We run a small start-up combat-robotics team in the 3 lb class, and we need a wedge robot that can face horizontal spinners and still control an opponent. The first one must be in our driver's hands this season.

1. Ready to fight, it weighs no more than the class limit of 1.361 kg. Items removed before a match don't count.
2. We need three a year, spares included. Aim for €900 each in parts and making, with no tooling charge.
3. It gets under an opponent of 1.36 kg, lifts it within 1 s and drives about carrying it.
4. It drives at 1.5 m/s or more on a flat floor and pushes with all the grip its weight gives. It must also drive upside down.
5. The front protects the robot's full width. It survives ramming the arena wall at 500 N, whichever part of the front touches first.
6. It survives landing after a throw, with 150 N upward at each point it rolls on.
7. One charge lasts two matches of three minutes.
8. One switch, worked from outside the closed robot, cuts all power. A light shows that it is live. Loss of radio stops all motion.
9. In the pits, the lifting part is held mechanically against the full force of its drive. The restraint comes out by hand without tools, and stays in if the robot is turned over.
10. Between matches we must be able to change a motor or the front protection with hand tools and no soldering.
11. With the restraint fitted, it goes into our carry case, 280 x 290 x 75 mm inside.

# The design

Positions are in mm: x forward from the tub's rear face, y left, z up from the floor.

**What the fight asks**

1. **Loads.** An opponent weighs 1.36 x 9.81 = 13.3 N. The other cases are 500 N of ramming and 150 N under each wheel. The robot's mass is estimated at 1,324 g. That leaves 37 g, of which a larger pack will take 27 g, so mass settles many choices.

**Staying mobile with an opponent on board**

2. **Four driven wheels, two motors.** With an opponent on the fork the rear wheels unload, so the front wheels must be driven. Two more gearmotors would add 2 x 68 = 136 g. A 3 g toothed belt on each side does the job instead. The belt is 231 mm long and the 84 mm wheelbase asks for 228. An idler bearing on a serrated ramp takes up the slack.

3. **Motor size.** At a friction coefficient of 1, both robots' weight asks 26.5 N / 2 x 0.024 m = 0.32 N m a side. The 27:1 gearmotor is rated at 0.37 N m, with a 0.9 N m peak. No-load speed is 2,100 x 11.1 / 27 = 863 rpm, or 2.2 m/s on 48 mm wheels.

4. **Wheels held on both sides.** An overhung rear wheel would put 150 N x 19.5 mm = 2.9 N m on the gearbox shaft. A 686 bearing in the side wall cuts this to about 1.1 N m. The front wheels run on two 684 bearings each, on a shoulder screw held at both ends.

5. **Either way up.** The wheels reach z = 48. The lid's top is at 43, the wedge's at 46.5 and the lowered arm's at about 47, so the robot also runs inverted.

**A front that takes the blow**

6. **Wedge.** One plate spans 258 mm at the floor and 205 mm at the top. With a top of 183 mm, the lid's ears would stand out about 5 mm a side behind it; 205 mm also covers a tub 5 mm wider. The notch for the 18 mm arm is 25 mm wide throughout: flared to 55 mm, it would leave up to 23 mm open beside the arm. The plate slopes at 49 degrees; at 35 degrees the same height would need 80 mm of plate instead of 61, about 34 g more. It holds about 38.5 cm³: 108 g in aluminium, 171 g in titanium, 302 g in steel. Only aluminium keeps the weight, and it also serves the price. We choose 7075-T6, 3 mm thick.

7. **Shock mounts.** Two TPU blocks join wedge and tub. Their screw heads stay 2.1 mm clear of the plate, so a blow passes through the TPU. Slots under the wedge's screws set its edge on the floor, 0.6 mm up or down.

8. **Tub.** The side and front walls are 10 mm thick, nearly 150 cm³. In aluminium they would weigh about 250 g more than in nylon. A moulded tub can't repay its mould at three a year, so we print it in PA12.

**Lifting without breaking the servo**

9. **Geared lift.** The tip swings 135.5 mm from the pivot, so an opponent's weight there asks up to 1.81 N m. The servo gives 4.8 N m at stall, and we rate it at a third of that, 1.6 N m: too little if it drives the arm directly. A 14:22 gear pair at 95% gives 7.2 N m at stall and 2.4 N m rated. A bought servo with two gears also costs less than a special gearbox.

10. **Supported pinion.** At stall the teeth push with 4.8 / 0.00875 / cos 20° = 584 N. A bronze bush in the pinion runs on a fixed dowel, so the servo's own bearing doesn't carry this alone.

11. **Arm and fork.** The arm is milled 7075-T6, 18 mm wide, on two bronze bushes and a 6 mm shoulder screw. The fork is a separate piece of 450 HB wear steel, held by three screws. A ram on its tip makes 500 N x 23.4 mm = 11.7 N m about the pivot, more than the servo's stall. A post in the tub, 0.3 mm under the arm, takes it past the gears.

12. **Arm lock.** At stall the arm pushes 7.2 N m / 28.2 mm = 255 N against a bar above it. The bar's stem leans 30 degrees forward in a socket, so the push cocks it and friction resists its way out, though not reliably enough alone. The stem then sees about 33 MPa, too much to trust to printed PLA near hands, so the bar is aluminium; its weight doesn't count. A pin through the arm would need a hole where the arm is loaded. A sprung finger in the socket holds the bar in an upturned robot.

**Power that stops in one place**

13. **Supply.** A three-cell 650 mAh pack holds 7.2 Wh. It stands left of the arm in foam, with 8 mm between its end and the front wall. A power board carries a 30 A fuse and a 40 A screw switch, worked by a hex key through the rear wall. A light pipe shows the lamp.

14. **Wiring.** Every lead inside the tub has a plug at one end, and each supply has its own kind. Inner walls keep wires off the belts, and no cable crosses a moving joint.

**Making three a year**

- Tub, cradle, hubs, hub caps, idler carriers: sintered PA12. The front hubs' bearing seats, the front axles' bores and the cradle's pivot and dowel bores are machined afterwards.
- Lid (6061-T6) and wedge: laser-cut. The wedge's lower edge is ground from behind.
- Mounts: milled from TPU block.
- Motor brackets: S355 sheet, 2 mm, laser-cut and bent once.
- Fork: laser-cut from 8 mm plate, flanks milled to 4 mm.
- Gears: 42CrMo4, turned and hobbed; the pinion's spline is broached.
- Bearing spacers: turned 6061-T6.
- Tyres and foam pieces: cut from sheet.
- Lock bar: water-jet cut from 18 mm 6061-T6 plate, its stem milled to 11 mm.
- Power board: two-layer FR4.
- Bought: gearmotors, servo, controllers, receiver, battery, belts, bearings, bushes, connectors, screws.

**Putting it together, and taking it apart in the pits**

1. Set the inserts and screw the mounts to the front wall.
2. Lower each front wheel in with its belt and insert the axle.
3. Pass the belt over the rear wheel, lower the drive in, and slide it out into the wall bearing. That bearing's epoxy cures with the drive in place.
4. Tension the belts.
5. Stand the robot on a flat table, slide the wedge down to it and tighten its screws.
6. Build servo, gears and arm into the cradle, lower the unit in and screw it from below.
7. Fit the board, controllers, receiver and battery, then the plugs and lid. Click the lock in.

For a motor change, remove the lid, unplug the motor, slacken the belt and undo two floor screws. The wedge comes off from the front.

**Check against the brief**

1. Mass: 1,324 g estimated against 1,361 g. To be confirmed on the scale; any repair with heavier parts can break the limit. The larger pack and tub below add about 27 g and leave 10 g. That is why the lid is 2 mm thick: at 2.5 mm it would weigh about 26 g more and break the limit.
2. Volume and price: no piece needs a mould. Printed nylon, the aluminium wedge and the bought servo serve the price. Not costed: quotes must show €900 or less each, with no charge for the spline's broach. Delivery this season isn't shown either; lead times have to be asked for.
3. Lift and carry: the fork's tip tops out 0.6 mm above the floor; getting under an opponent is to be tested. Torque is met with the opponent's weight at the tip, 1.81 N m against 2.4 N m rated. The full 110 degrees take 0.5 s at the rated speed; loaded time to be tested. Carrying is missed with the fork low. With the robot's centre of mass near x = 96, the wedge's edge then bears about five sixths of the weight and the tyres spin. The driver must lift to 60 degrees or more before driving. At 60 the edge still bears about half, so this is to be tested. Is carrying only with the fork this high enough for you? Carrying low needs a new layout of front axle and fork.
4. Speed: 2.2 m/s without load; under load to be tested. Pushing torque met, 0.32 N m against 0.37 N m. Upside down: the arm clears the floor by about 1 mm when level. The centre of mass is only about 5.5 mm behind the front axle, so braking can press the arm on the floor; to be tested. If it drags, the speed controllers must brake more gently: a lower crest would only let the robot tip further.
5. Full width: met with the arm lowered. The plate's top is 205 mm wide against 199 mm over the lid's ears, and the arm has 3.5 mm of play on each side in its notch. A raised arm leaves the notch open: can you accept that while lifting? If not, a guard must close it. Ramming: missed with the fork raised, as shown below this list; otherwise to be tested. The fork's weakest section sees about 445 MPa, well inside its steel's yield of about 1,200 MPa. The wedge's corners stand 48 mm outside the mounts, and a hit there bends the plate to about 200 MPa, more beside the mount. Beside the arm the plate stands up to 19 mm outside a mount, and a hit there makes about 180 MPa. The plate yields at about 500 MPa.
6. Landing: to be tested. Every wheel is held on both sides.
7. Charge: missed. 7.2 Wh / 72 W = 6 minutes, with no reserve; the 72 W is to be tested. With 80% usable it takes 7.2 / 0.8 / 11.1 = 0.81 Ah, so the pack must grow to 850 mAh, about 18 g more. That makes it 16 x 850 / 650 = 21 mm thick, and between arm and front axle there is no room for the extra 5 mm: the tub must widen by as much, about 9 g with its lid. How wheels, arm and board move to share those 5 mm has to be worked out.
8. Switch and lamp: met. Radio loss: the receiver's failsafe stops the drives; to be tested. The pack has no protection chip, so we rely on the controllers' cut-off at 3 V a cell. That stops only the motors, and a cell drained further can burn when charged: the driver's instructions therefore have every cell measured before charging, and the pack scrapped if one is below 3 V.
9. Lock: removal without tools is met. In an upturned robot the sprung finger has the lock's own weight to hold, about 0.5 N, and about 2 N more if the arm sags onto the bar; the lock pulls out with 10 to 14 N. Holding at stall is missed: it needs a friction coefficient of about 0.14 in the socket, and friction alone is too little to guard hands. An upright sprung-ball pin through bar and cradle, pulled by hand from above, must hold the bar against the 255 x cos 50° = 164 N along its stem. The pin's way down past the pivot and the sprung finger, and a seat for its ball, have to be worked out.
10. Pit repair: met for hand tools and no soldering, if spare motors are kept with their plugs already on and their shafts cut to length. A broken wall bearing is bonded in and is a workshop job.
11. Case: met, 245 x 258 x 64 mm against 280 x 290 x 75 mm inside. The lock's pin must stay below 75 mm too.

The raised fork stays open: the lift has no clutch, so a hard blow there can strip the servo. At 60 degrees the fork still leads the wedge, and a ram makes 500 N x 104 mm = 52 N m about the pivot, against 7.2 N m at stall. A slipping clutch between gear and arm has to be worked out, within the 10 g left.

The model that follows doesn't have the arm lock's pin, the lift's clutch, the larger pack with its wider tub, or a layout for carrying low. The pin holds up its release, because someone could be hurt. The larger pack and your answers on carrying and the open notch hold it up too, as the battery's pocket and the front axles' seats are printed with the tub. The arm and gears wait for the clutch. The lid is cut once the tub's width is settled, and the wedge once the arm's place in it is, as the notch leaves the arm only 3.5 mm a side.

design.py (build123d, millimetres) builds the pieces and their assembly, and ends with product, the parts list, where each made piece names the folder of its shop programs. Its other words: bodies: what moves as one, the first standing still; joins: how the copies of a body hold; joints: a tree, each at 0 in the pose drawn; after: joints that move first; holds_by: the pair that keeps a setting, or hand, or load; loose: taken away before the rest moves; couples: gears, screws, belts and cables; followers: pushed along until they touch; rolls: how it runs on the floor; cables: drawn only; order: each copy with the way it comes from, and how far; show: about six seconds of the product at work; along: threaded on before the wire is fixed; limbs: a latch, tab or flap that bends as part of its piece; yearly: how many are made in a year; spec: the ratings, loads, sizes and flows of such a product; drives: what moves each axis; tools: tool points with their payload. Part 1 of 3:

FILE: design.py
"""A 3 lb combat robot with four belted wheels, a full-width wedge and a servo-driven lifting fork."""
import math

from build123d import *

# x runs forward from the tub's rear face, y to the robot's left, z up from the floor.

SIDES = (-1, 1)  # right, left

# ---- Screw seats
CLEAR = {2: 2.4, 2.5: 2.9, 3: 3.4, 4: 4.5}  # clearance holes
SINK = {2.5: 5, 3: 6.72, 4: 8.96}  # 90 degree heads, ISO 10642
CAP_HEAD = {2: (3.8, 1.5), 2.5: (4.5, 2), 3: (5.5, 2.5), 4: (7, 3)}  # ISO 4762: head and key
BUTTON_HEAD = {3: (5.7, 1.65, 2), 4: (7.6, 2.2, 2.5)}  # ISO 7380: head, its height, key
WASHER = {3: (3.2, 7, 0.5), 4: (4.3, 9, 0.8)}  # ISO 7089
INSERT_WALL, INSERT_L, SHORT_INSERT_L, INSERT_HOLE_L = 0.5, 6, 4, 8.5  # heat-set inserts
NUT_AF, SQUARE_NUT_T, HEX_NUT_T, NUT_PLAY = 5.5, 1.8, 2.4, 0.3  # DIN 562 and ISO 4032 M3
LEAD_IN = 0.4

# ---- Tub
TUB_L, TUB_W, TUB_CORNER = 137, 180, 13
TUB_BOTTOM, TUB_TOP = 2, 41
SIDE_WALL, FRONT_WALL = 10, 10
TAIL_CHAMFER = (4, 7)
ARMOUR_HOLE_D, ARMOUR_HOLES_AT, ARMOUR_PITCH = 3, (60.5, 22), (45, 15)
ARMOUR_BLIND_L = 3  # the hole over the rear axle stops short of the bearing's seat
AXLE_SEAT_D = 7.6
BAY_HALF = 25

# ---- Inside the tub
FLOOR_TOP, REAR_WALL = TUB_BOTTOM + 3.5, 4.5
LEDGE_X, LEDGE_Z = 8.5, 34  # carries the lid's rear inserts
BAY_WALL, BAY_X, SILL_Z = 4, 119.5, 12  # the mouth of the arm's bay; its wall stands clear of the battery's way into the bumper
INNER_WALL = (50.5, 53)  # keeps the wiring off the belts
RIB_X, RIB_TOP, RIB_GAP = (34.5, 36.5), 27, 9  # keeps the wiring off the motors
SPINE_X, SPINE_HALF, SPINE_TOP = 26, 3.3, 17.2  # its trough guides the switch's key; it also holds the light pipe
FENCE_H, FENCE_PLAY = 1.5, 0.15  # each motor bracket's foot lies between two fences
STOP_X, STOP_PLAY = 130, 0.3  # a post under the arm takes a ram on the lowered fork, past gears and servo
PEG_D, PEG_H, PEG_PLAY = 4, 1.5, 0.3  # pegs locate mounts and cradle

# ---- Wheels
WHEEL_D, TYRE_W, TYRE_Y = 48, 10, 65
AXLE_Z = WHEEL_D / 2
REAR_X, WHEELBASE = 17.5, 84
FRONT_X = REAR_X + WHEELBASE
WELL_L, WELL_Y, WELL_R = 42, (62.5, 78.5), 2.5
CAP_D, CAP_T = 39, 2

# ---- Hubs and drive
RIM_D, LOBE_D, LOBES, TYRE_STRETCH = 32, 6, 3, 1  # the tyre is stretched over the rim and keyed on three lobes
HUB_Y, HUB_NOSE_D, FLANGE_T = 55.5, 14, 1.5
HUB_L = TYRE_Y + TYRE_W + CAP_T - HUB_Y
CAP_SCREW_D, CAP_SCREW_L, CAP_PILOT_D, CAP_SCREW_R = 2.5, 10, 2, 15
PULLEY_TEETH, PULLEY_OD, GROOVE_W, GROOVE_DEPTH, TOOTH_TIP_R = 20, 18.34, 1.9, 1.2, 0.3  # HTD 3M
PULLEY_FLANGE_D, PULLEY_FLANGE_T = 23, 1
BELT_PITCH, BELT_W, BELT_BACK, BELT_TOOTH, BELT_Y = 3, 6, 1.2, 1.1, 57  # HTD 231-3M, 3 longer than the wheelbase asks
MOTOR_D, MOTOR_L, GEARBOX_L, CAN_D = 24, 42.4, 24, 23.1
MOTOR_Y, MOTOR_PCD, MOTOR_PILOT_D = 50.5, 18, 12  # gearbox face: 4 x M2 on 18
SHAFT_D, SHAFT_FLAT, SHAFT_L, SHAFT_PLAY = 6, 2.5, 33.5, 0.1  # the shaft is sold 38 long, and cut down
COLLAR_D, COLLAR_Z = 8.2, 2  # the hub stops on the shaft's collar, 1 clear of the motor's screws
WALL_BEARING, WALL_BEARING_GLUE = (SHAFT_D, 13, 5, 8.2), 0.3  # 686 (bore, outside, width, inner ring): carries the shaft's end in the side wall
DRIVE_SHIFT = MOTOR_Y + SHAFT_L + 0.5 - (TUB_W / 2 - SIDE_WALL)  # a drive slides in so far to leave that bearing
SET_SCREW_Y, SET_SCREW_L, NUT_R, TYRE_HOLE_D = TYRE_Y + TYRE_W / 2, 6, 5, 2.5
BRACKET_T, BRACKET_BEND_R, BRACKET_FOOT = 2, 3, 25
BRACKET_NUTS, CLINCH_HOLE_D = (8, 19.5), 4.2  # inward from the gearbox face
BEARING_BORE, BEARING_OD, BEARING_W, BEARING_RING, BEARING_PRESS = 4, 9, 4, 5.6, 0.06  # 684
SPACER_L, SPACER_BORE = HUB_L - 2 * BEARING_W, 4.1
AXLE_L, AXLE_HEAD, AXLE_THREAD_L, AXLE_BORE = 30, (7, 3), 4, 4.1  # shoulder screw 4 x 30
AXLE_BOSS_Y, AXLE_BOSS_W, END_PLAY = (47.5, 54.5), 11, 0.2
WHEEL_BEARING = (BEARING_BORE, BEARING_OD, BEARING_W, BEARING_RING)

# ---- Belt tensioners: an idler on a carrier that is clamped to a serrated ramp; its travel takes up 2.4 of belt, in steps of 0.27
IDLER_BEARING = (4, 13, 5, 6.9)  # 624
IDLER_X, IDLER_RISE = REAR_X + WHEELBASE / 2, 5.8  # above the axles; the belt's pitch line is then 231 long
IDLER_Y = BELT_Y + (BELT_W + IDLER_BEARING[2]) / 2  # its outer face
RAMP_ANGLE, RAMP_L, SERRATION = 30, 22, (1, 0.4)  # pitch and depth
CLAMP_AT, CLAMP_Z, IDLER_TRAVEL = (-4.5, -13), 9.5, 9  # the clamp screw: along and across the ramp, and outward, from the idler
CARRIER_L, CARRIER_T, CARRIER_Z, CARRIER_EAR_Z, CARRIER_EAR_R = 19, 4, (1, 17), 5.5, 5

# ---- Lid
LID_T = 2
LID_TOP = TUB_TOP + LID_T
EAR_X, EAR_Y = (23, 31, 48), 99.5
SLOT_X, SLOT_Y = 70, (-5.5, BAY_HALF)
REAR_HOLE_X, REAR_HOLE_Y = 4.5, (29, 47)
SIDE_HOLE_X, SIDE_HOLE_PITCH, SIDE_HOLE_Y = 69.5, 41, 85
FRONT_HOLE_X, FRONT_HOLE_Y = 132, (30.5, 54)
LID_SCREWS = [(REAR_HOLE_X, 0)] + [(x, s * y) for s in SIDES for x, y in ((SIDE_HOLE_X, SIDE_HOLE_Y), (FRONT_HOLE_X, FRONT_HOLE_Y[0]))]
LID_HOLES = (LID_SCREWS + [(REAR_HOLE_X, s * y) for s in SIDES for y in REAR_HOLE_Y] + [(FRONT_HOLE_X, s * FRONT_HOLE_Y[1]) for s in SIDES]
             + [(SIDE_HOLE_X + k * SIDE_HOLE_PITCH, s * SIDE_HOLE_Y) for s in SIDES for k in (-1, 1)])
VENT_AT, VENT_W, VENT_LONG, VENT_SHORT, VENT_PITCH, VENT_ANGLE = (18.5, 18), 3, 33, 18.5, 7.5, 45

# ---- Wedge; its own x runs down the slope, its front face is z = 0
WEDGE_TOP, WEDGE_ANGLE = (140, 46.5), 49
WEDGE_L, WEDGE_T, WEDGE_TOP_W, WEDGE_EDGE_W = 61, 3, 205, 259
EDGE_LAND = 0.4  # what is left of an edge that is ground level with the floor
NOTCH_DEPTH, NOTCH_Y = 35.5, (-8, 17)
WEDGE_ROWS, WEDGE_COLUMNS = (16, 36.5), (34, 54, 74)
WEDGE_TRAVEL, WEDGE_SCREW_PLAY = 1.6, 0.2  # slots under the screws' heads set the edge on the floor, 0.6 up or down
WEDGE_SCREW_L, WEDGE_PILOT, WEDGE_PILOT_L = 12, {3: 2.3, 4: 3}, 10  # they form their threads in the mounts
WEDGE_SCREWS = [(x, s * y, 4 if (x, y) == (WEDGE_ROWS[1], WEDGE_COLUMNS[2]) else 3) for s in SIDES for x in WEDGE_ROWS for y in WEDGE_COLUMNS]
MOUNT_Y, MOUNT_W, MOUNT_BOTTOM = WEDGE_COLUMNS[1], 54, 3
MOUNT_RELIEF_Z, MOUNT_RELIEF_W, MOUNT_RELIEF_DEPTH = 20, 9, 8
MOUNT_SLOPE_L, MOUNT_SOLE = 44, 23
MOUNT_SCREW_Z, MOUNT_SCREW_PITCH, MOUNT_GRIP, MOUNT_SEAT_D = (9, 31), 20, 5, 9.2
MOUNT_SCREWS = [(k * MOUNT_SCREW_PITCH / 2, z) for k in SIDES for z in MOUNT_SCREW_Z]

# ---- Lifting arm and fork; drawn in side view about the pivot, z from the arm's left face to its right
PIVOT_X, PIVOT_Z, ARM_HUB_R = 105, 24, 12.5
LIFT, LIFT_PLAY = 110, 0.5  # the arm's back then stands just off its stop in the cradle
ARM_Y, ARM_W, ARM_EDGE = 13.5, 18, 0.5
ARM_RISE, CREST_L, CREST_R, NOSE_R = 20, 34.5, 12, 4
NOSE_AT, NOSE_DROP = (51, 6), 14  # the first fork screw, and the slope of the row
NOSE_END, NOSE_TOP, NOSE_BOTTOM = 33, 8.5, -6
CROOK, CROOK_R = -22, 8
FORK_PITCH, FORK_SEAT_D, FORK_SEAT_DEPTH = 13, 6.5, 3.5
FORK_SCREWS = [k * FORK_PITCH for k in range(3)]
FORK_T, FORK_Z, BLADE_TOP, BLADE_BOTTOM, BARB_X, BARB_TOP = 4, 3, 5.5, -3, 43.5, 9.5
TANG_X, TANG_BOTTOM, FORK_PLAY, SLOT_RUNOUT_R = -5, -5, 0.2, 20
TIP_AT, TIP_DROP, TIP_L, TIP_W, TIP_ROOT_T, TIP_T = (61, 1.5), 21, 28, 8, 5, 3.3  # the blade flares to a chisel tip
TIP_BEVEL = NOSE_DROP + TIP_DROP

# ---- Gears and pivot
MODULE, PINION_TEETH, GEAR_TEETH, SHIFT, BACKLASH, PRESSURE_ANGLE = 1.25, 14, 22, 0.3, 0.1, 20
PINION_W, GEAR_W, GEAR_EDGE = 8.5, 8, 0.3
GEAR_SCREW_R, GEAR_SEAT_D, GEAR_SEAT_DEPTH = 8, 6, 3.5
MESH_DROP = 16  # the pinion lies below the pivot, so that the raised arm clears its support
GEAR_TURN = MESH_DROP - 180 / GEAR_TEETH  # a gap faces the pinion
GEAR_SCREWS = [45 + 90 * k for k in range(4)]
SPLINE_TEETH, SPLINE_OD, SPLINE_ROOT, SPLINE_L, SPLINE_PLAY = 25, 5.9, 5.4, 4, 0.02  # 25T servo spline
# A bush under the pinion's teeth runs on a dowel in the cradle: of 584 N at stall it takes 495, the servo's bearing 90
PINION_BUSH_L, PINION_PLAY, DOWEL_RELIEF_D = 4, 0.3, 6.5  # a relief between bush and spline clears the dowel's end
DOWEL_L, DOWEL_PRESS, DOWEL_BOSS_D = 18, 0.03, 11  # ISO 8734, 6 across
BUSH_BORE, BUSH_OD, BUSH_L, BUSH_FLANGE, BUSH_PRESS, ARM_PLAY = 6, 8, 12, (10, 1), 0.03, 0.3
PIN_L, PIN_Y, PIN_HEAD, PIN_THREAD_L, PIN_NUT_AF = 40, 19, (10, 4.5), 9.5, 8  # ISO 7379, its head on the left
PIN_NUT_Y = PIN_Y - PIN_L

# ---- Servo and cradle
CENTRES = MODULE * (PINION_TEETH + GEAR_TEETH) / 2
SERVO_X, SERVO_Z = PIVOT_X - CENTRES * math.cos(math.radians(MESH_DROP)), PIVOT_Z - CENTRES * math.sin(math.radians(MESH_DROP))
SERVO_L, SERVO_W, SERVO_OFFSET, SERVO_BELOW, SERVO_ABOVE = 40.5, 20, 10, 30.5, 10
SERVO_TABS, SERVO_TAB_T, SERVO_HOLES = 54.5, 2.5, (48, 10)  # standard servo flange
SERVO_SCREWS = [(SERVO_OFFSET + i * SERVO_HOLES[0] / 2, k * SERVO_HOLES[1] / 2) for i in SIDES for k in SIDES]
RIGHT_CHEEK = (-24, ARM_Y - ARM_W - GEAR_W - BUSH_FLANGE[1] - ARM_PLAY)
LEFT_CHEEK = (ARM_Y + BUSH_FLANGE[1] + ARM_PLAY, 27.5)
SPLINE_Y = RIGHT_CHEEK[0] + SERVO_ABOVE
DOWEL_Y, DOWEL_BOSS_Y = SPLINE_Y + PINION_W - PINION_BUSH_L, SPLINE_Y + PINION_W + PINION_PLAY
DOWEL_HOLE_L = DOWEL_Y + DOWEL_L + 0.3 - DOWEL_BOSS_Y
CRADLE_X, CRADLE_TAIL_X, CRADLE_WALL = (67, 119), 44.5, 2.5
CRADLE_TOP, RIGHT_CHEEK_TOP, LEFT_CHEEK_TOP = TUB_TOP - 0.3, 32, 36.5
CRADLE_SCREWS = [(72, 1), (113.5, -19), (97, 19.5), (113.5, 21)]
CRADLE_PEGS = [(90, 3), (114, 7)]

# ---- Arm lock, pulled out before a fight
LOCK_Y, LOCK_W, LOCK_PULL = 6, 18, 180
LOCK_NOSE, LOCK_TILT, LOCK_L, LOCK_T, LOCK_BEVEL = (127, 46), 9, 54, 13, 6
STEM_BACK_X, STEM_HEEL_X, STEM_FOOT_Z = 77, 69.75, 7  # its back at the socket's mouth, its heel and its sole
STEM_RAKE, STEM_W, STEM_T, STEM_PLAY, STEM_LEAD_IN = 30, 15, 11, 0.25, 1.5
# A finger in the socket's wall clicks into a dimple in the stem; the lock pulls out with 10 to 14 N
DETENT_AT, DETENT_TIP_R, DETENT_DEPTH = (75.5, 13), 1, 0.9
FINGER_X, FINGER_W, FINGER_T, FINGER_GAP = (72.5, 94), 7, 2.5, 0.8
FINGER_Y = LOCK_Y + LOCK_W + STEM_PLAY
PAD_X, PAD_Z, PAD_T, PAD_R, PAD_RIPPLE = (70.5, 96), (38.5, 63.5), 12, 7, (3, 0.7)

# ---- Electrics
BATTERY_SIZE = (58, 16, 31)
BATTERY_AT = (90, 37.5, (FLOOR_TOP + TUB_TOP - BATTERY_SIZE[2]) / 2)  # it squeezes its three pads and its bumper by a fifth to a third
BATTERY_PAD_T, BATTERY_WALL, BATTERY_WALL_TOP, BUMPER_SIZE = 3, 1.5, 25, (30, 16, 10)
BOARD_Z, BOARD_T, BOARD_R, PIN_HOLE_D = 14, 1.6, 1, 1.8  # the board shares the tub's x and y
BOARD_CORNERS = [(37, -13), (66, -13), (66, 27.5), (58.5, 27.5), (58.5, 50), (42.5, 50), (42.5, 16), (37, 16), (37, 8), (33, 8), (33, -8), (37, -8)]
BOARD_HOLES, BOARD_HOLE_D, BOARD_BOSS_D = [(62.3, 24.3), (54.8, 46.3)], 2.7, 6.5
# Each job has a connector of its own kind, with 12 free for a finger on two opposite sides
XT30_PITCH, XT30_SIZE, XT30_TOP, XT30_AT = 5, (5.2, 10.2, 10.7), 17, (46.3, 43)  # battery
XH_PITCH, XH_SIZE, XH_TOP, XH_AT = 2.5, (5.75, 9.9, 7), 9.8, (52.2, 8)  # servo
MR30_PITCH, MR30_SIZE, MR30_TOP = 3.5, (5, 11.5, 6), 10  # motor phases, male on the controller
DRIVE_BASE, DRIVE_TOP, DRIVE_AT = 4, 13, [(XH_AT[0], -4.5), (XH_AT[0], 20.5)]  # a controller's supply and pulses: MR30, female on the board
PH_PITCH, PH_SIZE, PH_TOP, PIGTAIL_AT, PIGTAIL_HOLE_D = 2, (4.5, 11.9, 6), 8.5, (60.2, -11.2), 0.8  # receiver
ESC_SIZE, ESC_Y, ESC_Z = (5.5, 28, 14), 31, 7
ESC_X = RIB_X[1] + ESC_SIZE[0] / 2
RECEIVER_SIZE, RECEIVER_Y, RECEIVER_OFFSET = (PH_SIZE[0], 22, 13), -52, 4.5  # it lies on the servo, its socket toward the board
SWITCH_SIZE, SWITCH_HOLES, SWITCH_TAB, KEY_HOLE_D = (12.7, 12.7, 6.35), 7.6, (1.2, 2, 0.8), 7  # tab: how far out, wide, thick
BOARD_TAIL_X = min(x for x, y in BOARD_CORNERS)
SWITCH_X, SWITCH_Z = BOARD_TAIL_X + SWITCH_SIZE[0] / 2, BOARD_Z + BOARD_T + SWITCH_SIZE[2] / 2
SWITCH_SCREWS = [(SWITCH_X, s * SWITCH_HOLES / 2) for s in SIDES]
SWITCH_PADS_AT, SWITCH_PADS_PITCH, SWITCH_PAD_HOLE_D = (SWITCH_X + SWITCH_SIZE[0] / 2 + SWITCH_TAB[0] + SWITCH_TAB[2] / 2, 0), SWITCH_SIZE[1] / 2, 2.3
LAMP_D, LAMP_L, LAMP_PITCH, LAMP_LEAD = 3, 5.2, 2.5, (0.5, 4)  # its leads lie on two pads under the board's tail
LAMP_Z, PIPE_L = BOARD_Z - LAMP_LEAD[0] / 2, 25.4

UP = (Align.CENTER, Align.CENTER, Align.MIN)
DOWN = (Align.CENTER, Align.CENTER, Align.MAX)


# ---------------------------------------------------------------- places and outlines
def polar(r, degrees, about=(0, 0)):
    return (about[0] + r * math.cos(math.radians(degrees)), about[1] + r * math.sin(math.radians(degrees)))


def turned(point, degrees, origin=(0, 0)):
    """A point of a frame that stands at origin, turned by degrees."""
    return polar(point[1], degrees + 90, polar(point[0], degrees, origin))


def nose(u, v):
    """A point along and across the row of fork screws, seen from the pivot."""
    return turned((u, v), -NOSE_DROP, NOSE_AT)


def facing(origin, way):
    """A place whose z points that way."""
    return Location(Plane(origin=origin, z_dir=way))


def axle(x, side, y=0, z=AXLE_Z):
    """A place on a cross axis: z points out on that side, y up."""
    return Location(Plane(origin=(x, side * y, z), x_dir=(-side, 0, 0), z_dir=(0, side, 0)))


def side_view(y):
    """The plane of a side view at y; it is extruded toward -y."""
    return Plane.XZ.offset(-y)


def rounded_outline(corners):
    """A face through corners (x, y) or (x, y, radius)."""
    ends = []
    for before, corner, after in zip(corners[-1:] + corners[:-1], corners, corners[1:] + corners[:1]):
        p = Vector(corner[:2])
        if len(corner) == 2:
            ends.append([p])
            continue
        a, b = (Vector(before[:2]) - p).normalized(), (Vector(after[:2]) - p).normalized()
        half, r = math.acos(a.dot(b)) / 2, corner[2]
        ends.append([p + a * (r / math.tan(half)), p + (a + b).normalized() * (r / math.sin(half) - r), p + b * (r / math.tan(half))])
    edges = []
    for this, following in zip(ends, ends[1:] + ends[:1]):
        if len(this) == 3:
            edges.append(Edge.make_three_point_arc(*this))
        edges.append(Edge.make_line(this[-1], following[0]))
    face = Face(Wire(edges))
    return face if face.normal_at().Z > 0 else -face


def span(middle, width):
    return (middle - width / 2, middle + width / 2)


def block(xs, ys, zs, mode=Mode.ADD):
    """A box between two x, two y and two z."""
    with Locations((sum(xs) / 2, sum(ys) / 2, sum(zs) / 2)):
        Box(*(abs(b - a) for a, b in (xs, ys, zs)), mode=mode)


def bores(places, d, depth, lead_in=0):
    """Flat-bottomed holes that go in against the z of their places."""
    with Locations(*places):
        Cylinder(d / 2, depth, align=DOWN, mode=Mode.SUBTRACT)
        if lead_in:
            Cone(d / 2, d / 2 + lead_in, lead_in, align=DOWN, mode=Mode.SUBTRACT)


def countersinks(places, thread, depth):
    bores(places, CLEAR[thread], depth, (SINK[thread] - CLEAR[thread]) / 2)


def insert_holes(places, thread, depth=INSERT_HOLE_L):
    bores(places, thread + 2 * INSERT_WALL, depth)


def pilot_holes(places, d, depth):
    """Blind holes that end in a drill's point of 118 degrees."""
    bores(places, d, depth)
    with Locations(*[place * Pos(0, 0, -depth) for place in places]):
        Cone(0, d / 2, 0.3 * d, align=DOWN, mode=Mode.SUBTRACT)


def hex_socket(z, key, depth):
    with BuildSketch(Plane.XY.offset(z - depth)) as socket:
        RegularPolygon(key / 2, 6, major_radius=False)
    extrude(socket.sketch, amount=depth, mode=Mode.SUBTRACT)


def tip_diameter(teeth, shift):
    return MODULE * (teeth + 2 + 2 * shift)


def gear_outline(teeth, shift):
    """Involute spur teeth, the first on +x."""
    alpha, pitch_r, tip_r = math.radians(PRESSURE_ANGLE), MODULE * teeth / 2, tip_diameter(teeth, shift) / 2
    base_r, root_r = pitch_r * math.cos(alpha), tip_r - 2.25 * MODULE
    thick = MODULE * (math.pi / 2 + 2 * shift * math.tan(alpha)) - BACKLASH

    def half_tooth(r):
        roll = math.acos(base_r / r)
        return math.degrees(thick / 2 / pitch_r + math.tan(alpha) - alpha - math.tan(roll) + roll)

    radii = [base_r + (tip_r - base_r) * (k / 5) ** 1.5 for k in range(6)]
    foot, step, edges = half_tooth(base_r), 360 / teeth, []
    for k in range(teeth):
        rise, fall = ([polar(r, k * step + s * half_tooth(r)) for r in radii[::-s]] for s in SIDES)
        gap = [polar(root_r + 0.3 * MODULE, k * step + foot), polar(root_r, (k + 0.5) * step), polar(root_r + 0.3 * MODULE, (k + 1) * step - foot)]
        edges += [Edge.make_spline([Vector(p) for p in rise]), Edge.make_three_point_arc(rise[-1], polar(tip_r, k * step), fall[0]),
                  Edge.make_spline([Vector(p) for p in fall]), Edge.make_line(fall[-1], gap[0]), Edge.make_three_point_arc(*gap),
                  Edge.make_line(gap[2], polar(base_r, (k + 1) * step - foot))]
    return Face(Wire(edges))


def spline_points(play=0.0):
    return [polar((SPLINE_ROOT if k % 2 else SPLINE_OD) / 2 + play, k * 180 / SPLINE_TEETH) for k in range(2 * SPLINE_TEETH)]


WEDGE_PLACE = Pos(WEDGE_TOP[0], 0, WEDGE_TOP[1]) * Rot(0, WEDGE_ANGLE, 0)
ARM_PLACE = axle(PIVOT_X, -1, -ARM_Y, PIVOT_Z)
NOSE_PLACE = ARM_PLACE * Pos(*NOSE_AT) * Rot(0, 0, -NOSE_DROP)
GEAR_PLACE = ARM_PLACE * Pos(0, 0, ARM_W) * Rot(0, 0, GEAR_TURN)
SERVO_PLACE = axle(SERVO_X, 1, RIGHT_CHEEK[0], SERVO_Z)
IDLER_PLACES = [axle(IDLER_X, s, IDLER_Y, AXLE_Z + IDLER_RISE) for s in SIDES]
CLAMP_PLACE = Rot(0, 0, RAMP_ANGLE) * Pos(*CLAMP_AT, CLAMP_Z) * Rot(-90, 0, 0)  # on the ramp, seen from the idler
RAMP_INSERTS = [place * CLAMP_PLACE for place in IDLER_PLACES]
BOARD_TOP = Pos(0, 0, BOARD_Z + BOARD_T)
XT30_PLACE = BOARD_TOP * Pos(*XT30_AT) * Rot(0, 0, 180)  # an XT30's cut corners mark its minus: they lie to the left, over the ground pad
RECEIVER_PLACE = Pos(PIGTAIL_AT[0], RECEIVER_Y + RECEIVER_SIZE[2], SERVO_Z + (SERVO_W + RECEIVER_SIZE[0]) / 2) * Rot(-90, 0, 90)
LID_INSERTS = [Pos(x, y, TUB_TOP) for x, y in LID_HOLES]
MOUNT_INSERTS = [facing((TUB_L, s * MOUNT_Y + y, z), (1, 0, 0)) for s in SIDES for y, z in MOUNT_SCREWS]
SWITCH_INSERTS, BOARD_INSERTS = ([Pos(x, y, BOARD_Z) for x, y in holes] for holes in (SWITCH_SCREWS, BOARD_HOLES))
SERVO_INSERTS = [SERVO_PLACE * Pos(x, y) * Rot(180, 0, 0) for x, y in SERVO_SCREWS]
CRADLE_INSERTS = [facing((x, y, FLOOR_TOP), (0, 0, -1)) for x, y in CRADLE_SCREWS]
FLOOR_SCREWS = [facing((x, y, TUB_BOTTOM), (0, 0, -1)) for x, y in [(REAR_X, s * (MOTOR_Y - d)) for s in SIDES for d in BRACKET_NUTS] + CRADLE_SCREWS]
MOTOR_SCREWS = [polar(MOTOR_PCD / 2, 45 + 90 * k) for k in range(4)]
LOBE_AT, CAP_SCREWS = ([polar(r, 90 + 360 / LOBES * k) for k in range(LOBES)] for r in (RIM_D / 2, CAP_SCREW_R))
WHEELS = [(x, s) for x in (REAR_X, FRONT_X) for s in SIDES]


# ---------------------------------------------------------------- chassis
def serrated(length):
    """The teeth of ramp and carrier, uphill about the clamp screw, seen from the idler."""
    pitch, depth = SERRATION
    steps = round(length / pitch)
    return [turned((CLAMP_AT[0] + k * pitch / 2, CLAMP_AT[1] + depth * (k % 2)), RAMP_ANGLE) for k in range(-steps, steps + 1)]


def make_tub():
    half, inside, front = TUB_W / 2, TUB_W / 2 - SIDE_WALL, TUB_L - FRONT_WALL
    walls, through, rear_well = (FLOOR_TOP, TUB_TOP), (0, TUB_TOP), TYRE_Y - FLANGE_T - DRIVE_SHIFT - 0.5
    with BuildPart() as tub:
        with BuildSketch(Plane.XY.offset(TUB_BOTTOM)):
            add(rounded_outline([(0, -half), (TUB_L, -half, TUB_CORNER), (TUB_L, half, TUB_CORNER), (0, half)]))
        extrude(amount=TUB_TOP - TUB_BOTTOM)
        with BuildSketch(Plane.XZ):
            Polygon((0, TUB_BOTTOM), (TAIL_CHAMFER[0], TUB_BOTTOM), (0, TUB_BOTTOM + TAIL_CHAMFER[1]), align=None)
        extrude(amount=half, both=True, mode=Mode.SUBTRACT)
        with BuildSketch(Plane.XY.offset(FLOOR_TOP)):
            add(rounded_outline([(REAR_WALL, -inside), (front, -inside, 3), (front, inside, 3), (REAR_WALL, inside)]))
        extrude(amount=TUB_TOP, mode=Mode.SUBTRACT)

        # Rear ledge and spine
        with BuildSketch(Plane.XZ):
            Polygon((REAR_WALL, LEDGE_Z - 3), (LEDGE_X, LEDGE_Z), (LEDGE_X, TUB_TOP), (REAR_WALL, TUB_TOP), align=None)
        extrude(amount=rear_well, both=True)
        block((REAR_WALL, SPINE_X), (-SPINE_HALF, SPINE_HALF), (FLOOR_TOP, SPINE_TOP))

        # Wheel wells, inner walls, motor ribs and the mouth of the arm's bay
        for s in SIDES:
            block((0, REAR_WALL), (s * rear_well, s * inside), through, Mode.SUBTRACT)
            with BuildSketch():
                for x, y in ((REAR_X, rear_well), (FRONT_X, WELL_Y[0])):
                    with Locations((x, s * (y + WELL_Y[1]) / 2)):
                        RectangleRounded(WELL_L, WELL_Y[1] - y, WELL_R)
            extrude(amount=FLOOR_TOP, mode=Mode.SUBTRACT)
            block((RIB_X[0], front), [s * y for y in INNER_WALL], walls)
            block(RIB_X, (s * RIB_GAP, s * INNER_WALL[0]), (FLOOR_TOP, RIB_TOP))
            block((BAY_X, front), (s * BAY_HALF, s * (BAY_HALF + BAY_WALL)), walls)
        block((front, TUB_L), (-BAY_HALF, BAY_HALF), (SILL_Z, TUB_TOP), Mode.SUBTRACT)
        block(span(SERVO_X - SERVO_OFFSET, SERVO_L + 2), [-y for y in INNER_WALL], (SERVO_Z - SERVO_W / 2 - 1, TUB_TOP), Mode.SUBTRACT)

        # The arm's lower stop
        with BuildSketch(side_view(ARM_Y)):
            with Locations((PIVOT_X, PIVOT_Z)):
                add(rounded_outline([(STOP_X - PIVOT_X, SILL_Z - PIVOT_Z), (TUB_L - PIVOT_X, SILL_Z - PIVOT_Z), (TUB_L - PIVOT_X, NOSE_AT[1]), (STOP_X - PIVOT_X, NOSE_AT[1])]))
            with Locations((PIVOT_X, PIVOT_Z - STOP_PLAY)):
                add(arm_outline(), mode=Mode.SUBTRACT)
        extrude(amount=ARM_W)

        # Rear drives: fences before and behind each bracket's foot, and a bearing seat in the side wall
        for s in SIDES:
            for xs in zip((REAR_WALL, RIB_X[0]), span(REAR_X, MOTOR_D + 2 * FENCE_PLAY)):
                block(xs, (s * (MOTOR_Y - BRACKET_FOOT), s * MOTOR_Y), (FLOOR_TOP, FLOOR_TOP + FENCE_H))
            seat = [axle(REAR_X, s, inside) * Rot(180, 0, 0)]
            bores(seat, WALL_BEARING[1] + WALL_BEARING_GLUE, WALL_BEARING[2], LEAD_IN)
            bores(seat, WALL_BEARING[1] - 2, WALL_BEARING[2] + 0.5)

        # Ramps of the belt tensioners
        teeth, floor = serrated(RAMP_L), FLOOR_TOP - AXLE_Z - IDLER_RISE
        for place in IDLER_PLACES:
            with BuildSketch(Plane(place).offset(CARRIER_Z[0])):
                Polygon((teeth[0][0], floor), (teeth[-1][0], floor), *teeth[::-1], align=None)
            extrude(amount=inside - IDLER_Y - CARRIER_Z[0])

        # Battery pocket; the axle's boss is widened to a flat wall behind the side pad
        back, right = (BATTERY_AT[k] - BATTERY_SIZE[k] / 2 for k in (0, 1))
        block((back - BATTERY_WALL, front), (right - BATTERY_WALL, right), (FLOOR_TOP, BATTERY_WALL_TOP))
        block((back - BATTERY_WALL, back), (right, INNER_WALL[0]), (FLOOR_TOP, BATTERY_WALL_TOP))
        block((back, front), (AXLE_BOSS_Y[0], INNER_WALL[0]), (FLOOR_TOP, (FLOOR_TOP + TUB_TOP + BATTERY_SIZE[1]) / 2))

        # Front axles: two cones touch only the bearings' inner rings, and a nut drops into a slot
        for s in SIDES:
            block(span(FRONT_X, AXLE_BOSS_W), [s * y for y in AXLE_BOSS_Y], walls)
            with Locations(axle(FRONT_X, s, AXLE_BOSS_Y[1])):
                Cone(BEARING_OD / 2, BEARING_RING / 2 + 0.1, HUB_Y - END_PLAY - AXLE_BOSS_Y[1], align=UP)
            with Locations(axle(FRONT_X, s, inside)):
                Cone(BEARING_RING / 2 + 0.1, AXLE_BOSS_W / 2, inside - HUB_Y - HUB_L - END_PLAY, align=DOWN)
            mouth, shoulder = [axle(FRONT_X, s, half)], half - INNER_WALL[1]
            bores(mouth, AXLE_SEAT_D, shoulder - AXLE_L)
            bores(mouth, AXLE_BORE, shoulder)
            bores(mouth, CLEAR[3], shoulder + AXLE_THREAD_L + 0.5)
            block(span(FRONT_X, NUT_AF + NUT_PLAY), (s * INNER_WALL[1], s * (INNER_WALL[1] - HEX_NUT_T - NUT_PLAY)), (AXLE_Z - NUT_AF / math.sqrt(3), TUB_TOP), Mode.SUBTRACT)

        # Holes for side armour
        for column in (-1, 0, 1):
            for row in SIDES:
                x, z = ARMOUR_HOLES_AT[0] + column * ARMOUR_PITCH[0], ARMOUR_HOLES_AT[1] + row * ARMOUR_PITCH[1] / 2
                bores([axle(x, s, half, z) for s in SIDES], ARMOUR_HOLE_D, ARMOUR_BLIND_L if (column, row) == (-1, 1) else SIDE_WALL)

        # Board bosses and locating pegs
        for places, d in ((BOARD_INSERTS, BOARD_BOSS_D), (SWITCH_INSERTS, BOARD_BOSS_D - 0.5)):
            with Locations(*places):
                Cylinder(d / 2, BOARD_Z - FLOOR_TOP, align=DOWN)
        with Locations(*[Pos(x, y, FLOOR_TOP) for x, y in CRADLE_PEGS], *[facing((TUB_L, s * MOUNT_Y, MOUNT_SCREW_Z[0]), (1, 0, 0)) for s in SIDES]):
            Cone(PEG_D / 2, PEG_D / 2 - LEAD_IN, PEG_H, align=UP)

        # Inserts, floor screws, the switch's key hole and the light pipe's bore
        insert_holes([place * Pos(0, 0, SERRATION[1]) for place in RAMP_INSERTS], 3, INSERT_L + 1.5)
        insert_holes(LID_INSERTS, 3, INSERT_L + 0.5)
        insert_holes(MOUNT_INSERTS, 4)
        insert_holes(SWITCH_INSERTS, 2, SHORT_INSERT_L + 1.5)
        insert_holes(BOARD_INSERTS, 2.5, SHORT_INSERT_L + 1.5)
        countersinks(FLOOR_SCREWS, 3, FLOOR_TOP - TUB_BOTTOM)
        bores([facing((0, 0, SWITCH_Z + 1), (-1, 0, 0))], KEY_HOLE_D, SPINE_X)
        bores([facing((0, 0, LAMP_Z), (-1, 0, 0))], LAMP_D + 0.1, SPINE_X, LEAD_IN)
    return tub.part


def lid_outline():
    half, well = TUB_W / 2, REAR_X + WELL_L / 2
    left = [(0, WELL_Y[0], 1), (well, WELL_Y[0], WELL_R), (well, WELL_Y[1], WELL_R), (EAR_X[0], WELL_Y[1], WELL_R), (EAR_X[0], EAR_Y, 2),
            (EAR_X[1], EAR_Y, 10), (EAR_X[2], half, 10), (TUB_L, half, TUB_CORNER)]
    slot = [(TUB_L, SLOT_Y[1], 1), (SLOT_X, SLOT_Y[1], 0.5), (SLOT_X, SLOT_Y[0], 0.5), (TUB_L, SLOT_Y[0], 1)]
    with BuildSketch() as outline:
        add(rounded_outline(left + slot + [(x, -y, r) for x, y, r in left[::-1]]))
        for s in SIDES:
            with Locations((FRONT_X, s * sum(WELL_Y) / 2)):
                RectangleRounded(WELL_L, WELL_Y[1] - WELL_Y[0], WELL_R, mode=Mode.SUBTRACT)
            for k, length in ((-1, VENT_SHORT), (0, VENT_LONG), (1, VENT_SHORT)):
                with Locations(turned((0, k * VENT_PITCH), s * VENT_ANGLE, (VENT_AT[0], s * VENT_AT[1]))):
                    SlotOverall(length, VENT_W, rotation=s * VENT_ANGLE, mode=Mode.SUBTRACT)
    return outline.sketch


def make_lid():
    with BuildPart() as lid:
        extrude(lid_outline(), amount=LID_T)
        countersinks([Pos(x, y, LID_T) for x, y in LID_HOLES], 3, LID_T)
    return lid.part


def wedge_outline():
    top, edge = WEDGE_TOP_W / 2, WEDGE_EDGE_W / 2
    with BuildSketch() as outline:
        add(rounded_outline([(0, -top, 1), (WEDGE_L, -edge, 0.5), (WEDGE_L, edge, 0.5), (0, top, 1), (0, NOTCH_Y[1], 1),
                             (NOTCH_DEPTH, NOTCH_Y[1], 1.5), (NOTCH_DEPTH, NOTCH_Y[0], 1.5), (0, NOTCH_Y[0], 1)]))
        for x, y, d in WEDGE_SCREWS:
            with Locations((x, y)):
                SlotCenterToCenter(WEDGE_TRAVEL, d + WEDGE_SCREW_PLAY, mode=Mode.SUBTRACT)
    return outline.sketch


def make_wedge():
    """Its lower edge is bevelled from behind, level with the floor."""
    run = (WEDGE_T - EDGE_LAND) / math.tan(math.radians(WEDGE_ANGLE))
    with BuildPart() as wedge:
        extrude(wedge_outline(), amount=-WEDGE_T)
        with BuildSketch(Plane.XZ):
            Polygon((WEDGE_L - run, -WEDGE_T), (WEDGE_L, -WEDGE_T), (WEDGE_L, -EDGE_LAND), align=None)
        extrude(amount=WEDGE_EDGE_W, both=True, mode=Mode.SUBTRACT)
    return wedge.part


def mount_outline():
    origin = (WEDGE_TOP[0] - TUB_L, WEDGE_TOP[1])
    top, toe = (turned((x, -WEDGE_T), -WEDGE_ANGLE, origin) for x in (0, MOUNT_SLOPE_L))
    return rounded_outline([(0, MOUNT_BOTTOM, 3), (MOUNT_SOLE, MOUNT_BOTTOM, 3), toe, top, (0, TUB_TOP)])


def mount_pilots(side):
    """Place and diameter of the holes for the wedge's screws in the mount on that side."""
    return [(Pos(-TUB_L, -side * MOUNT_Y, 0) * WEDGE_PLACE * Pos(x, y, -WEDGE_T), WEDGE_PILOT[d]) for x, y, d in WEDGE_SCREWS if y * side > 0]


def make_left_mount():
    """A shock mount: two feet on the front wall, with a relief between them. Origin: on the floor, under the middle of its back."""
    with BuildPart() as mount:
        with BuildSketch(Plane.XZ):
            add(mount_outline())
            with Locations((0, MOUNT_RELIEF_Z)):
                SlotOverall(2 * MOUNT_RELIEF_DEPTH, MOUNT_RELIEF_W, mode=Mode.SUBTRACT)
        extrude(amount=MOUNT_W / 2, both=True)
        seats = [facing((MOUNT_GRIP, y, z), (-1, 0, 0)) for y, z in MOUNT_SCREWS]
        bores(seats, MOUNT_SEAT_D, MOUNT_SLOPE_L)
        bores([seat * Rot(180, 0, 0) for seat in seats], CLEAR[4], MOUNT_GRIP)
        pilot_holes([facing((0, 0, MOUNT_SCREW_Z[0]), (-1, 0, 0))], PEG_D + PEG_PLAY, PEG_H)
        for place, d in mount_pilots(1):
            pilot_holes([place], d, WEDGE_PILOT_L)
    return mount.part


def make_right_mount():
    with BuildPart() as mount:
        add(make_left_mount())
        mirror(about=Plane.XZ, mode=Mode.REPLACE)
    return mount.part


# ---------------------------------------------------------------- drive
def rim_outline(under=0):
    with BuildSketch() as rim:
        Circle((RIM_D - under) / 2)
        with Locations(*LOBE_AT):
            Circle((LOBE_D - under) / 2)
    return rim.sketch


def hub_body():
    """Pulley, flange and tyre seat in one; z = 0 is its inner end."""
    seat = TYRE_Y - HUB_Y
    with BuildPart() as hub:
        with BuildSketch():
            Circle(PULLEY_OD / 2)
            with PolarLocations(PULLEY_OD / 2, PULLEY_TEETH):
                SlotOverall(2 * GROOVE_DEPTH, GROOVE_W, mode=Mode.SUBTRACT)
            offset(amount=-TOOTH_TIP_R)
            offset(amount=TOOTH_TIP_R)  # rounds the tips of the teeth
        extrude(amount=seat)
        Cylinder(PULLEY_FLANGE_D / 2, PULLEY_FLANGE_T, align=UP)
        with Locations((0, 0, seat)):
            Cylinder(CAP_D / 2, FLANGE_T, align=DOWN)
            Cylinder(HUB_NOSE_D / 2, TYRE_W + CAP_T, align=UP)
        with BuildSketch(Plane.XY.offset(seat)):
            add(rim_outline())
        extrude(amount=TYRE_W)
        chamfer(hub.edges().group_by(Axis.Z)[-1], LEAD_IN)
        bores([Pos(x, y, seat + TYRE_W) for x, y in CAP_SCREWS], CAP_PILOT_D, TYRE_W)
    return hub.part


def make_rear_hub():
    """A D-bore for the gearmotor's 6 mm shaft, and a slot for the set screw's square nut. Its two noses fill the shaft from collar to wall bearing."""
    screw, start, end = SET_SCREW_Y - HUB_Y, MOTOR_Y + COLLAR_Z - HUB_Y, TUB_W / 2 - SIDE_WALL - 2 * END_PLAY - HUB_Y
    with BuildPart() as hub:
        add(hub_body())
        Cylinder(COLLAR_D / 2 + 1, -start, align=DOWN)
        Cylinder(WALL_BEARING[3] / 2, end, align=UP)
        with BuildSketch(Plane.XY.offset(start)):
            Circle(SHAFT_D / 2 + SHAFT_PLAY)
            with Locations((0, -SHAFT_FLAT - SHAFT_PLAY)):
                Rectangle(SHAFT_D, SHAFT_D, align=(Align.CENTER, Align.MAX), mode=Mode.SUBTRACT)
        extrude(amount=end - start, mode=Mode.SUBTRACT)
        with Locations((0, 0, start)):
            Cone(SHAFT_D / 2 + LEAD_IN, SHAFT_FLAT, 1, align=UP, mode=Mode.SUBTRACT)
        block(span(0, NUT_AF + NUT_PLAY), (NUT_PLAY - NUT_R, -NUT_R - SQUARE_NUT_T), (screw - NUT_AF / 2, HUB_L), Mode.SUBTRACT)
        block(span(0, NUT_AF + NUT_PLAY), (-NUT_R, -HUB_NOSE_D / 2), (HUB_L - CAP_T, HUB_L), Mode.SUBTRACT)
        bores([facing((0, -RIM_D / 2, screw), (0, -1, 0))], CLEAR[3], RIM_D / 2)
    return hub.part


def make_front_hub():
    """Seats for two 684 bearings."""
    with BuildPart() as hub:
        add(hub_body())
        bores([Pos(0, 0, HUB_L), Rot(180, 0, 0)], BEARING_OD - BEARING_PRESS, BEARING_W, LEAD_IN)
        bores([Pos(0, 0, HUB_L)], BEARING_OD - 2, HUB_L)
    return hub.part


def make_hub_cap():
    with BuildPart() as cap:
        Cylinder(CAP_D / 2, CAP_T, align=UP)
        bores([Rot(180, 0, 0)], HUB_NOSE_D + 0.3, CAP_T, LEAD_IN)
        countersinks([Pos(x, y, CAP_T) for x, y in CAP_SCREWS], CAP_SCREW_D, CAP_T)
    return cap.part


def tyre_outline():
    with BuildSketch() as outline:
        Circle(WHEEL_D / 2)
        add(rim_outline(TYRE_STRETCH), mode=Mode.SUBTRACT)
    return outline.sketch


def make_tyre():
    """All four are alike; at the rear a key reaches the set screw through the hole in the tread."""
    with BuildPart() as tyre:
        extrude(tyre_outline(), amount=TYRE_W)
        bores([facing((0, -WHEEL_D / 2, TYRE_W / 2), (0, -1, 0))], TYRE_HOLE_D, WHEEL_D / 2)
    return tyre.part


def make_bearing_spacer():
    with BuildPart() as spacer:
        Cylinder(BEARING_RING / 2, SPACER_L, align=UP)
        bores([Pos(0, 0, SPACER_L)], SPACER_BORE, SPACER_L)
    return spacer.part


def make_motor_bracket():
    """Origin: the gearbox's face, on its axis. The foot runs in under the motor."""
    sole = FLOOR_TOP - AXLE_Z
    with BuildPart() as bracket:
        with BuildSketch(Plane.YZ):
            add(rounded_outline([(0, 0), (0, BRACKET_T), (sole, BRACKET_T, BRACKET_BEND_R + BRACKET_T), (sole, -BRACKET_FOOT),
                                 (sole + BRACKET_T, -BRACKET_FOOT), (sole + BRACKET_T, 0, BRACKET_BEND_R)]))
        extrude(amount=MOTOR_D / 2, both=True)
        Cylinder(MOTOR_D / 2, BRACKET_T, align=UP)
        bores([Pos(0, 0, BRACKET_T)], MOTOR_PILOT_D + 0.2, BRACKET_T)
        bores([Pos(x, y, BRACKET_T) for x, y in MOTOR_SCREWS], CLEAR[2], BRACKET_T)
        bores([facing((0, sole, -d), (0, -1, 0)) for d in BRACKET_NUTS], CLINCH_HOLE_D, BRACKET_T)
    return bracket.part


def make_gearmotor():
    with BuildPart() as motor:
        Cylinder(MOTOR_D / 2, GEARBOX_L, align=DOWN)
        Cylinder(CAN_D / 2 - 3, MOTOR_L - 1, align=DOWN)
        with Locations((0, 0, -MOTOR_L)):
            Cylinder(CAN_D / 2, MOTOR_L - GEARBOX_L - 2, align=UP)
        chamfer(motor.edges().group_by(Axis.Z)[0], 1.5)
        Cylinder(MOTOR_PILOT_D / 2, 1.5, align=UP)
        bores([Pos(0, 0, 1.5)], SHAFT_D + 0.04, 11.5)
        bores([Pos(x, y) for x, y in MOTOR_SCREWS], 2, 5)
    return motor.part


def make_gearmotor_shaft():
    with BuildPart() as shaft:
        with Locations((0, 0, -10)):
            Cylinder(SHAFT_D / 2, SHAFT_L + 10, align=UP)
        chamfer(shaft.edges().group_by(Axis.Z)[-1], LEAD_IN)
        with Locations((0, 0, COLLAR_Z)):
            Cylinder(COLLAR_D / 2, 0.4, align=DOWN)
        block(span(0, SHAFT_D), (-SHAFT_FLAT, -SHAFT_D), (COLLAR_Z, SHAFT_L), Mode.SUBTRACT)
    return shaft.part


def belt_corners(out):
    """Where the line that lies so far outside the pulleys' rims leaves the idler, meets the +x pulley and leaves it again."""
    r, reach, pulley = PULLEY_OD / 2 + out, (PULLEY_OD + IDLER_BEARING[1]) / 2 + BELT_BACK, (WHEELBASE / 2, 0)
    angle = math.degrees(math.atan2(IDLER_RISE, -pulley[0]) - math.acos(reach / math.hypot(IDLER_RISE, pulley[0])))
    return [Vector(p) for p in (polar(r - reach, angle, (0, IDLER_RISE)), polar(r, angle, pulley), polar(r, -90, pulley))]


def belt_outline(out):
    a, b, c = belt_corners(out)
    d, e, f = (Vector(-p.X, p.Y) for p in (c, b, a))
    return Face(Wire([Edge.make_line(b, a), Edge.make_tangent_arc(a, a - b, f), Edge.make_line(f, e),
                      Edge.make_tangent_arc(e, e - f, d), Edge.make_line(d, c), Edge.make_tangent_arc(c, c - d, b)]))


def make_belt():
    # Teeth on the free runs only
    a, b, c = belt_corners(0)
    way = (b - a).normalized()
    with BuildPart() as belt:
        with BuildSketch():
            add(belt_outline(BELT_BACK))
            add(belt_outline(0), mode=Mode.SUBTRACT)
            with Locations((0, c.Y)):
                with GridLocations(BELT_PITCH, 0, WHEELBASE // BELT_PITCH - 3, 1):
                    SlotOverall(2 * BELT_TOOTH, GROOVE_W - 0.2, rotation=90)
            for s in SIDES:
                with Locations(*[(s * p.X, p.Y) for p in (a + way * k * BELT_PITCH for k in range(int((b - a).length / BELT_PITCH)))]):
                    SlotOverall(2 * BELT_TOOTH, GROOVE_W - 0.2, rotation=90 + s * math.degrees(math.asin(way.Y)))
        extrude(amount=BELT_W)
    return belt.part

def make_idler_carrier():
    """A serrated foot with a slot, and an ear whose nose bears on the idler's inner ring. Origin: the middle of the idler's outer face."""
    teeth = serrated(CARRIER_L)
    top = [turned((CLAMP_AT[0] + s * CARRIER_L / 2, CLAMP_AT[1] + CARRIER_T), RAMP_ANGLE) for s in SIDES]
    with BuildPart() as carrier:
        with BuildSketch(Plane.XY.offset(CARRIER_Z[0])):
            Polygon(*teeth, *top[::-1], align=None)
        extrude(amount=CARRIER_Z[1] - CARRIER_Z[0])
        with BuildSketch(Plane.XY.offset(CARRIER_Z[0])):
            Polygon(*top, polar(CARRIER_EAR_R, RAMP_ANGLE), polar(CARRIER_EAR_R, RAMP_ANGLE + 135), align=None)
            Circle(CARRIER_EAR_R)
        extrude(amount=CARRIER_EAR_Z - CARRIER_Z[0])
        Cone(IDLER_BEARING[3] / 2, IDLER_BEARING[3] / 2 + CARRIER_Z[0], CARRIER_Z[0], align=UP)
        insert_holes([Pos(0, 0, CARRIER_EAR_Z)], 4, SHORT_INSERT_L)
        bores([Pos(0, 0, CARRIER_EAR_Z)], CLEAR[4], CARRIER_EAR_Z)
        with BuildSketch(Plane(CLAMP_PLACE)):
            SlotCenterToCenter(IDLER_TRAVEL, CLEAR[3])
        extrude(amount=CARRIER_T, mode=Mode.SUBTRACT)
    return carrier.part


def make_inner_ring(bearing):
    bore, outside, width, inner = bearing
    with BuildPart() as ring:
        Cylinder(inner / 2, width, align=UP)
        bores([Pos(0, 0, width)], bore, width)
    return ring.part


def make_outer_ring(bearing):
    """With its two shields, which lie below its faces."""
    bore, outside, width, inner = bearing
    with BuildPart() as ring:
        Cylinder(outside / 2, width, align=UP)
        chamfer(ring.edges().filter_by(GeomType.CIRCLE), 0.3)
        bores([Pos(0, 0, width)], inner + 0.3, width)
        bores([Pos(0, 0, width), Rot(180, 0, 0)], outside - 2, 0.2)
    return ring.part


# ---------------------------------------------------------------- lifter
def stem_at(z, across):
    """The point at height z on a line that leans with the lock's stem, so far in front of its back."""
    rake = math.radians(STEM_RAKE)
    return (STEM_BACK_X + (z - LEFT_CHEEK_TOP) * math.tan(rake) + across / math.cos(rake), z)


def stem_outline(play, top):
    """The lock's stem or its socket in side view, from its sole up to z = top. Its heel is cut away upright."""
    heel = STEM_HEEL_X - play
    knee = STEM_FOOT_Z + (heel - stem_at(STEM_FOOT_Z, -play)[0]) / math.tan(math.radians(STEM_RAKE))
    return rounded_outline([(heel, STEM_FOOT_Z), stem_at(STEM_FOOT_Z, STEM_W + play), stem_at(top, STEM_W + play), stem_at(top, -play), (heel, knee)])


def arm_outline():
    crook = nose(CROOK, NOSE_BOTTOM)
    under = math.degrees(math.atan2(crook[1], crook[0]) - math.acos(ARM_HUB_R / math.hypot(*crook)))
    with BuildSketch() as outline:
        add(rounded_outline([polar(ARM_HUB_R, under), (*crook, CROOK_R), (*nose(NOSE_END, NOSE_BOTTOM), NOSE_R), (*nose(NOSE_END, NOSE_TOP), NOSE_R),
                             (*turned((CREST_L, ARM_HUB_R), ARM_RISE), CREST_R), polar(ARM_HUB_R, ARM_RISE + 90)]))
        Circle(ARM_HUB_R)
    return outline.sketch


def make_arm():
    with BuildPart() as arm:
        extrude(arm_outline(), amount=ARM_W)
        chamfer(arm.edges().group_by(Axis.Z)[0] + arm.edges().group_by(Axis.Z)[-1], ARM_EDGE)

        # The fork's slot is sawn from below
        with BuildSketch(Plane.XY.offset(FORK_Z - FORK_PLAY)):
            with Locations(nose((TANG_X + NOSE_END) / 2, BLADE_TOP + FORK_PLAY - SLOT_RUNOUT_R)):
                SlotCenterToCenter(NOSE_END - TANG_X, 2 * SLOT_RUNOUT_R, rotation=-NOSE_DROP)
        extrude(amount=FORK_T + FORK_PLAY, mode=Mode.SUBTRACT)
        fork_screws = [Pos(*nose(u, 0), ARM_W) for u in FORK_SCREWS]
        bores(fork_screws, FORK_SEAT_D, FORK_SEAT_DEPTH)
        bores(fork_screws, CLEAR[3], ARM_W)

        # Reamed seat of the bushes, and the gear's screws
        bores([Pos(0, 0, ARM_W), Rot(180, 0, 0)], BUSH_OD, ARM_W, GEAR_EDGE)
        gear_screws = [facing(polar(GEAR_SCREW_R, a + GEAR_TURN), (0, 0, -1)) for a in GEAR_SCREWS]
        bores(gear_screws, GEAR_SEAT_D, GEAR_SEAT_DEPTH)
        bores(gear_screws, CLEAR[3], ARM_W)
    return arm.part


def tip(u, v):
    """A point along and above the top of the fork's tip, in the fork's own frame."""
    return turned((u, v), -TIP_DROP, TIP_AT)


def fork_outline():
    """Tang, blade and tip in one; the tip's sole lies level with the floor, and a barb keeps the opponent from sliding off."""
    heel = TIP_L - (TIP_T - EDGE_LAND) / math.tan(math.radians(TIP_BEVEL))
    return rounded_outline([(TANG_X, TANG_BOTTOM, 2), (NOSE_END - NOSE_R, TANG_BOTTOM, 3), (NOSE_END - 1, BLADE_BOTTOM, 3), (*tip(0, -TIP_ROOT_T), 20),
                            tip(heel, -TIP_T), tip(TIP_L, -EDGE_LAND), tip(TIP_L, 0), (*TIP_AT, 20),
                            (BARB_X, BARB_TOP, 0.3), (BARB_X, BLADE_TOP, 0.5), (TANG_X, BLADE_TOP, 2)])


def make_fork():
    """Plate as thick as the tip is wide; both flanks are milled down to the blade, and run out along the tip."""
    tail = TANG_X - TIP_AT[0] - TIP_W
    with BuildPart() as fork:
        with BuildSketch(Plane.XY.offset((FORK_T - TIP_W) / 2)):
            add(fork_outline())
        extrude(amount=TIP_W)
        with BuildSketch(Plane(Pos(*TIP_AT, FORK_T / 2) * Rot(0, 0, -TIP_DROP) * Rot(90, 0, 0))):
            for s in SIDES:
                add(rounded_outline([(tail, s * FORK_T / 2), (0, s * FORK_T / 2), (TIP_L, s * TIP_W / 2), (TIP_L, s * TIP_W), (tail, s * TIP_W)]))
        extrude(amount=TIP_AT[0], both=True, mode=Mode.SUBTRACT)
        bores([Pos(u, 0, FORK_T) for u in FORK_SCREWS], 3, FORK_T)
    return fork.part


def make_pinion():
    with BuildPart() as pinion:
        extrude(gear_outline(PINION_TEETH, SHIFT), amount=PINION_W)
        with BuildSketch():
            Polygon(*spline_points(SPLINE_PLAY), align=None)
        extrude(amount=PINION_W, mode=Mode.SUBTRACT)
        bores([Pos(0, 0, PINION_W)], BUSH_OD, PINION_BUSH_L, GEAR_EDGE)
        bores([Pos(0, 0, PINION_W)], DOWEL_RELIEF_D, PINION_W - SPLINE_L)
    return pinion.part


def make_arm_gear():
    with BuildPart() as gear:
        extrude(gear_outline(GEAR_TEETH, -SHIFT), amount=GEAR_W)
        bores([Pos(0, 0, GEAR_W)], BUSH_OD, GEAR_W, GEAR_EDGE)
        bores([Pos(*polar(GEAR_SCREW_R, a), GEAR_W) for a in GEAR_SCREWS], 3, GEAR_W)
    return gear.part
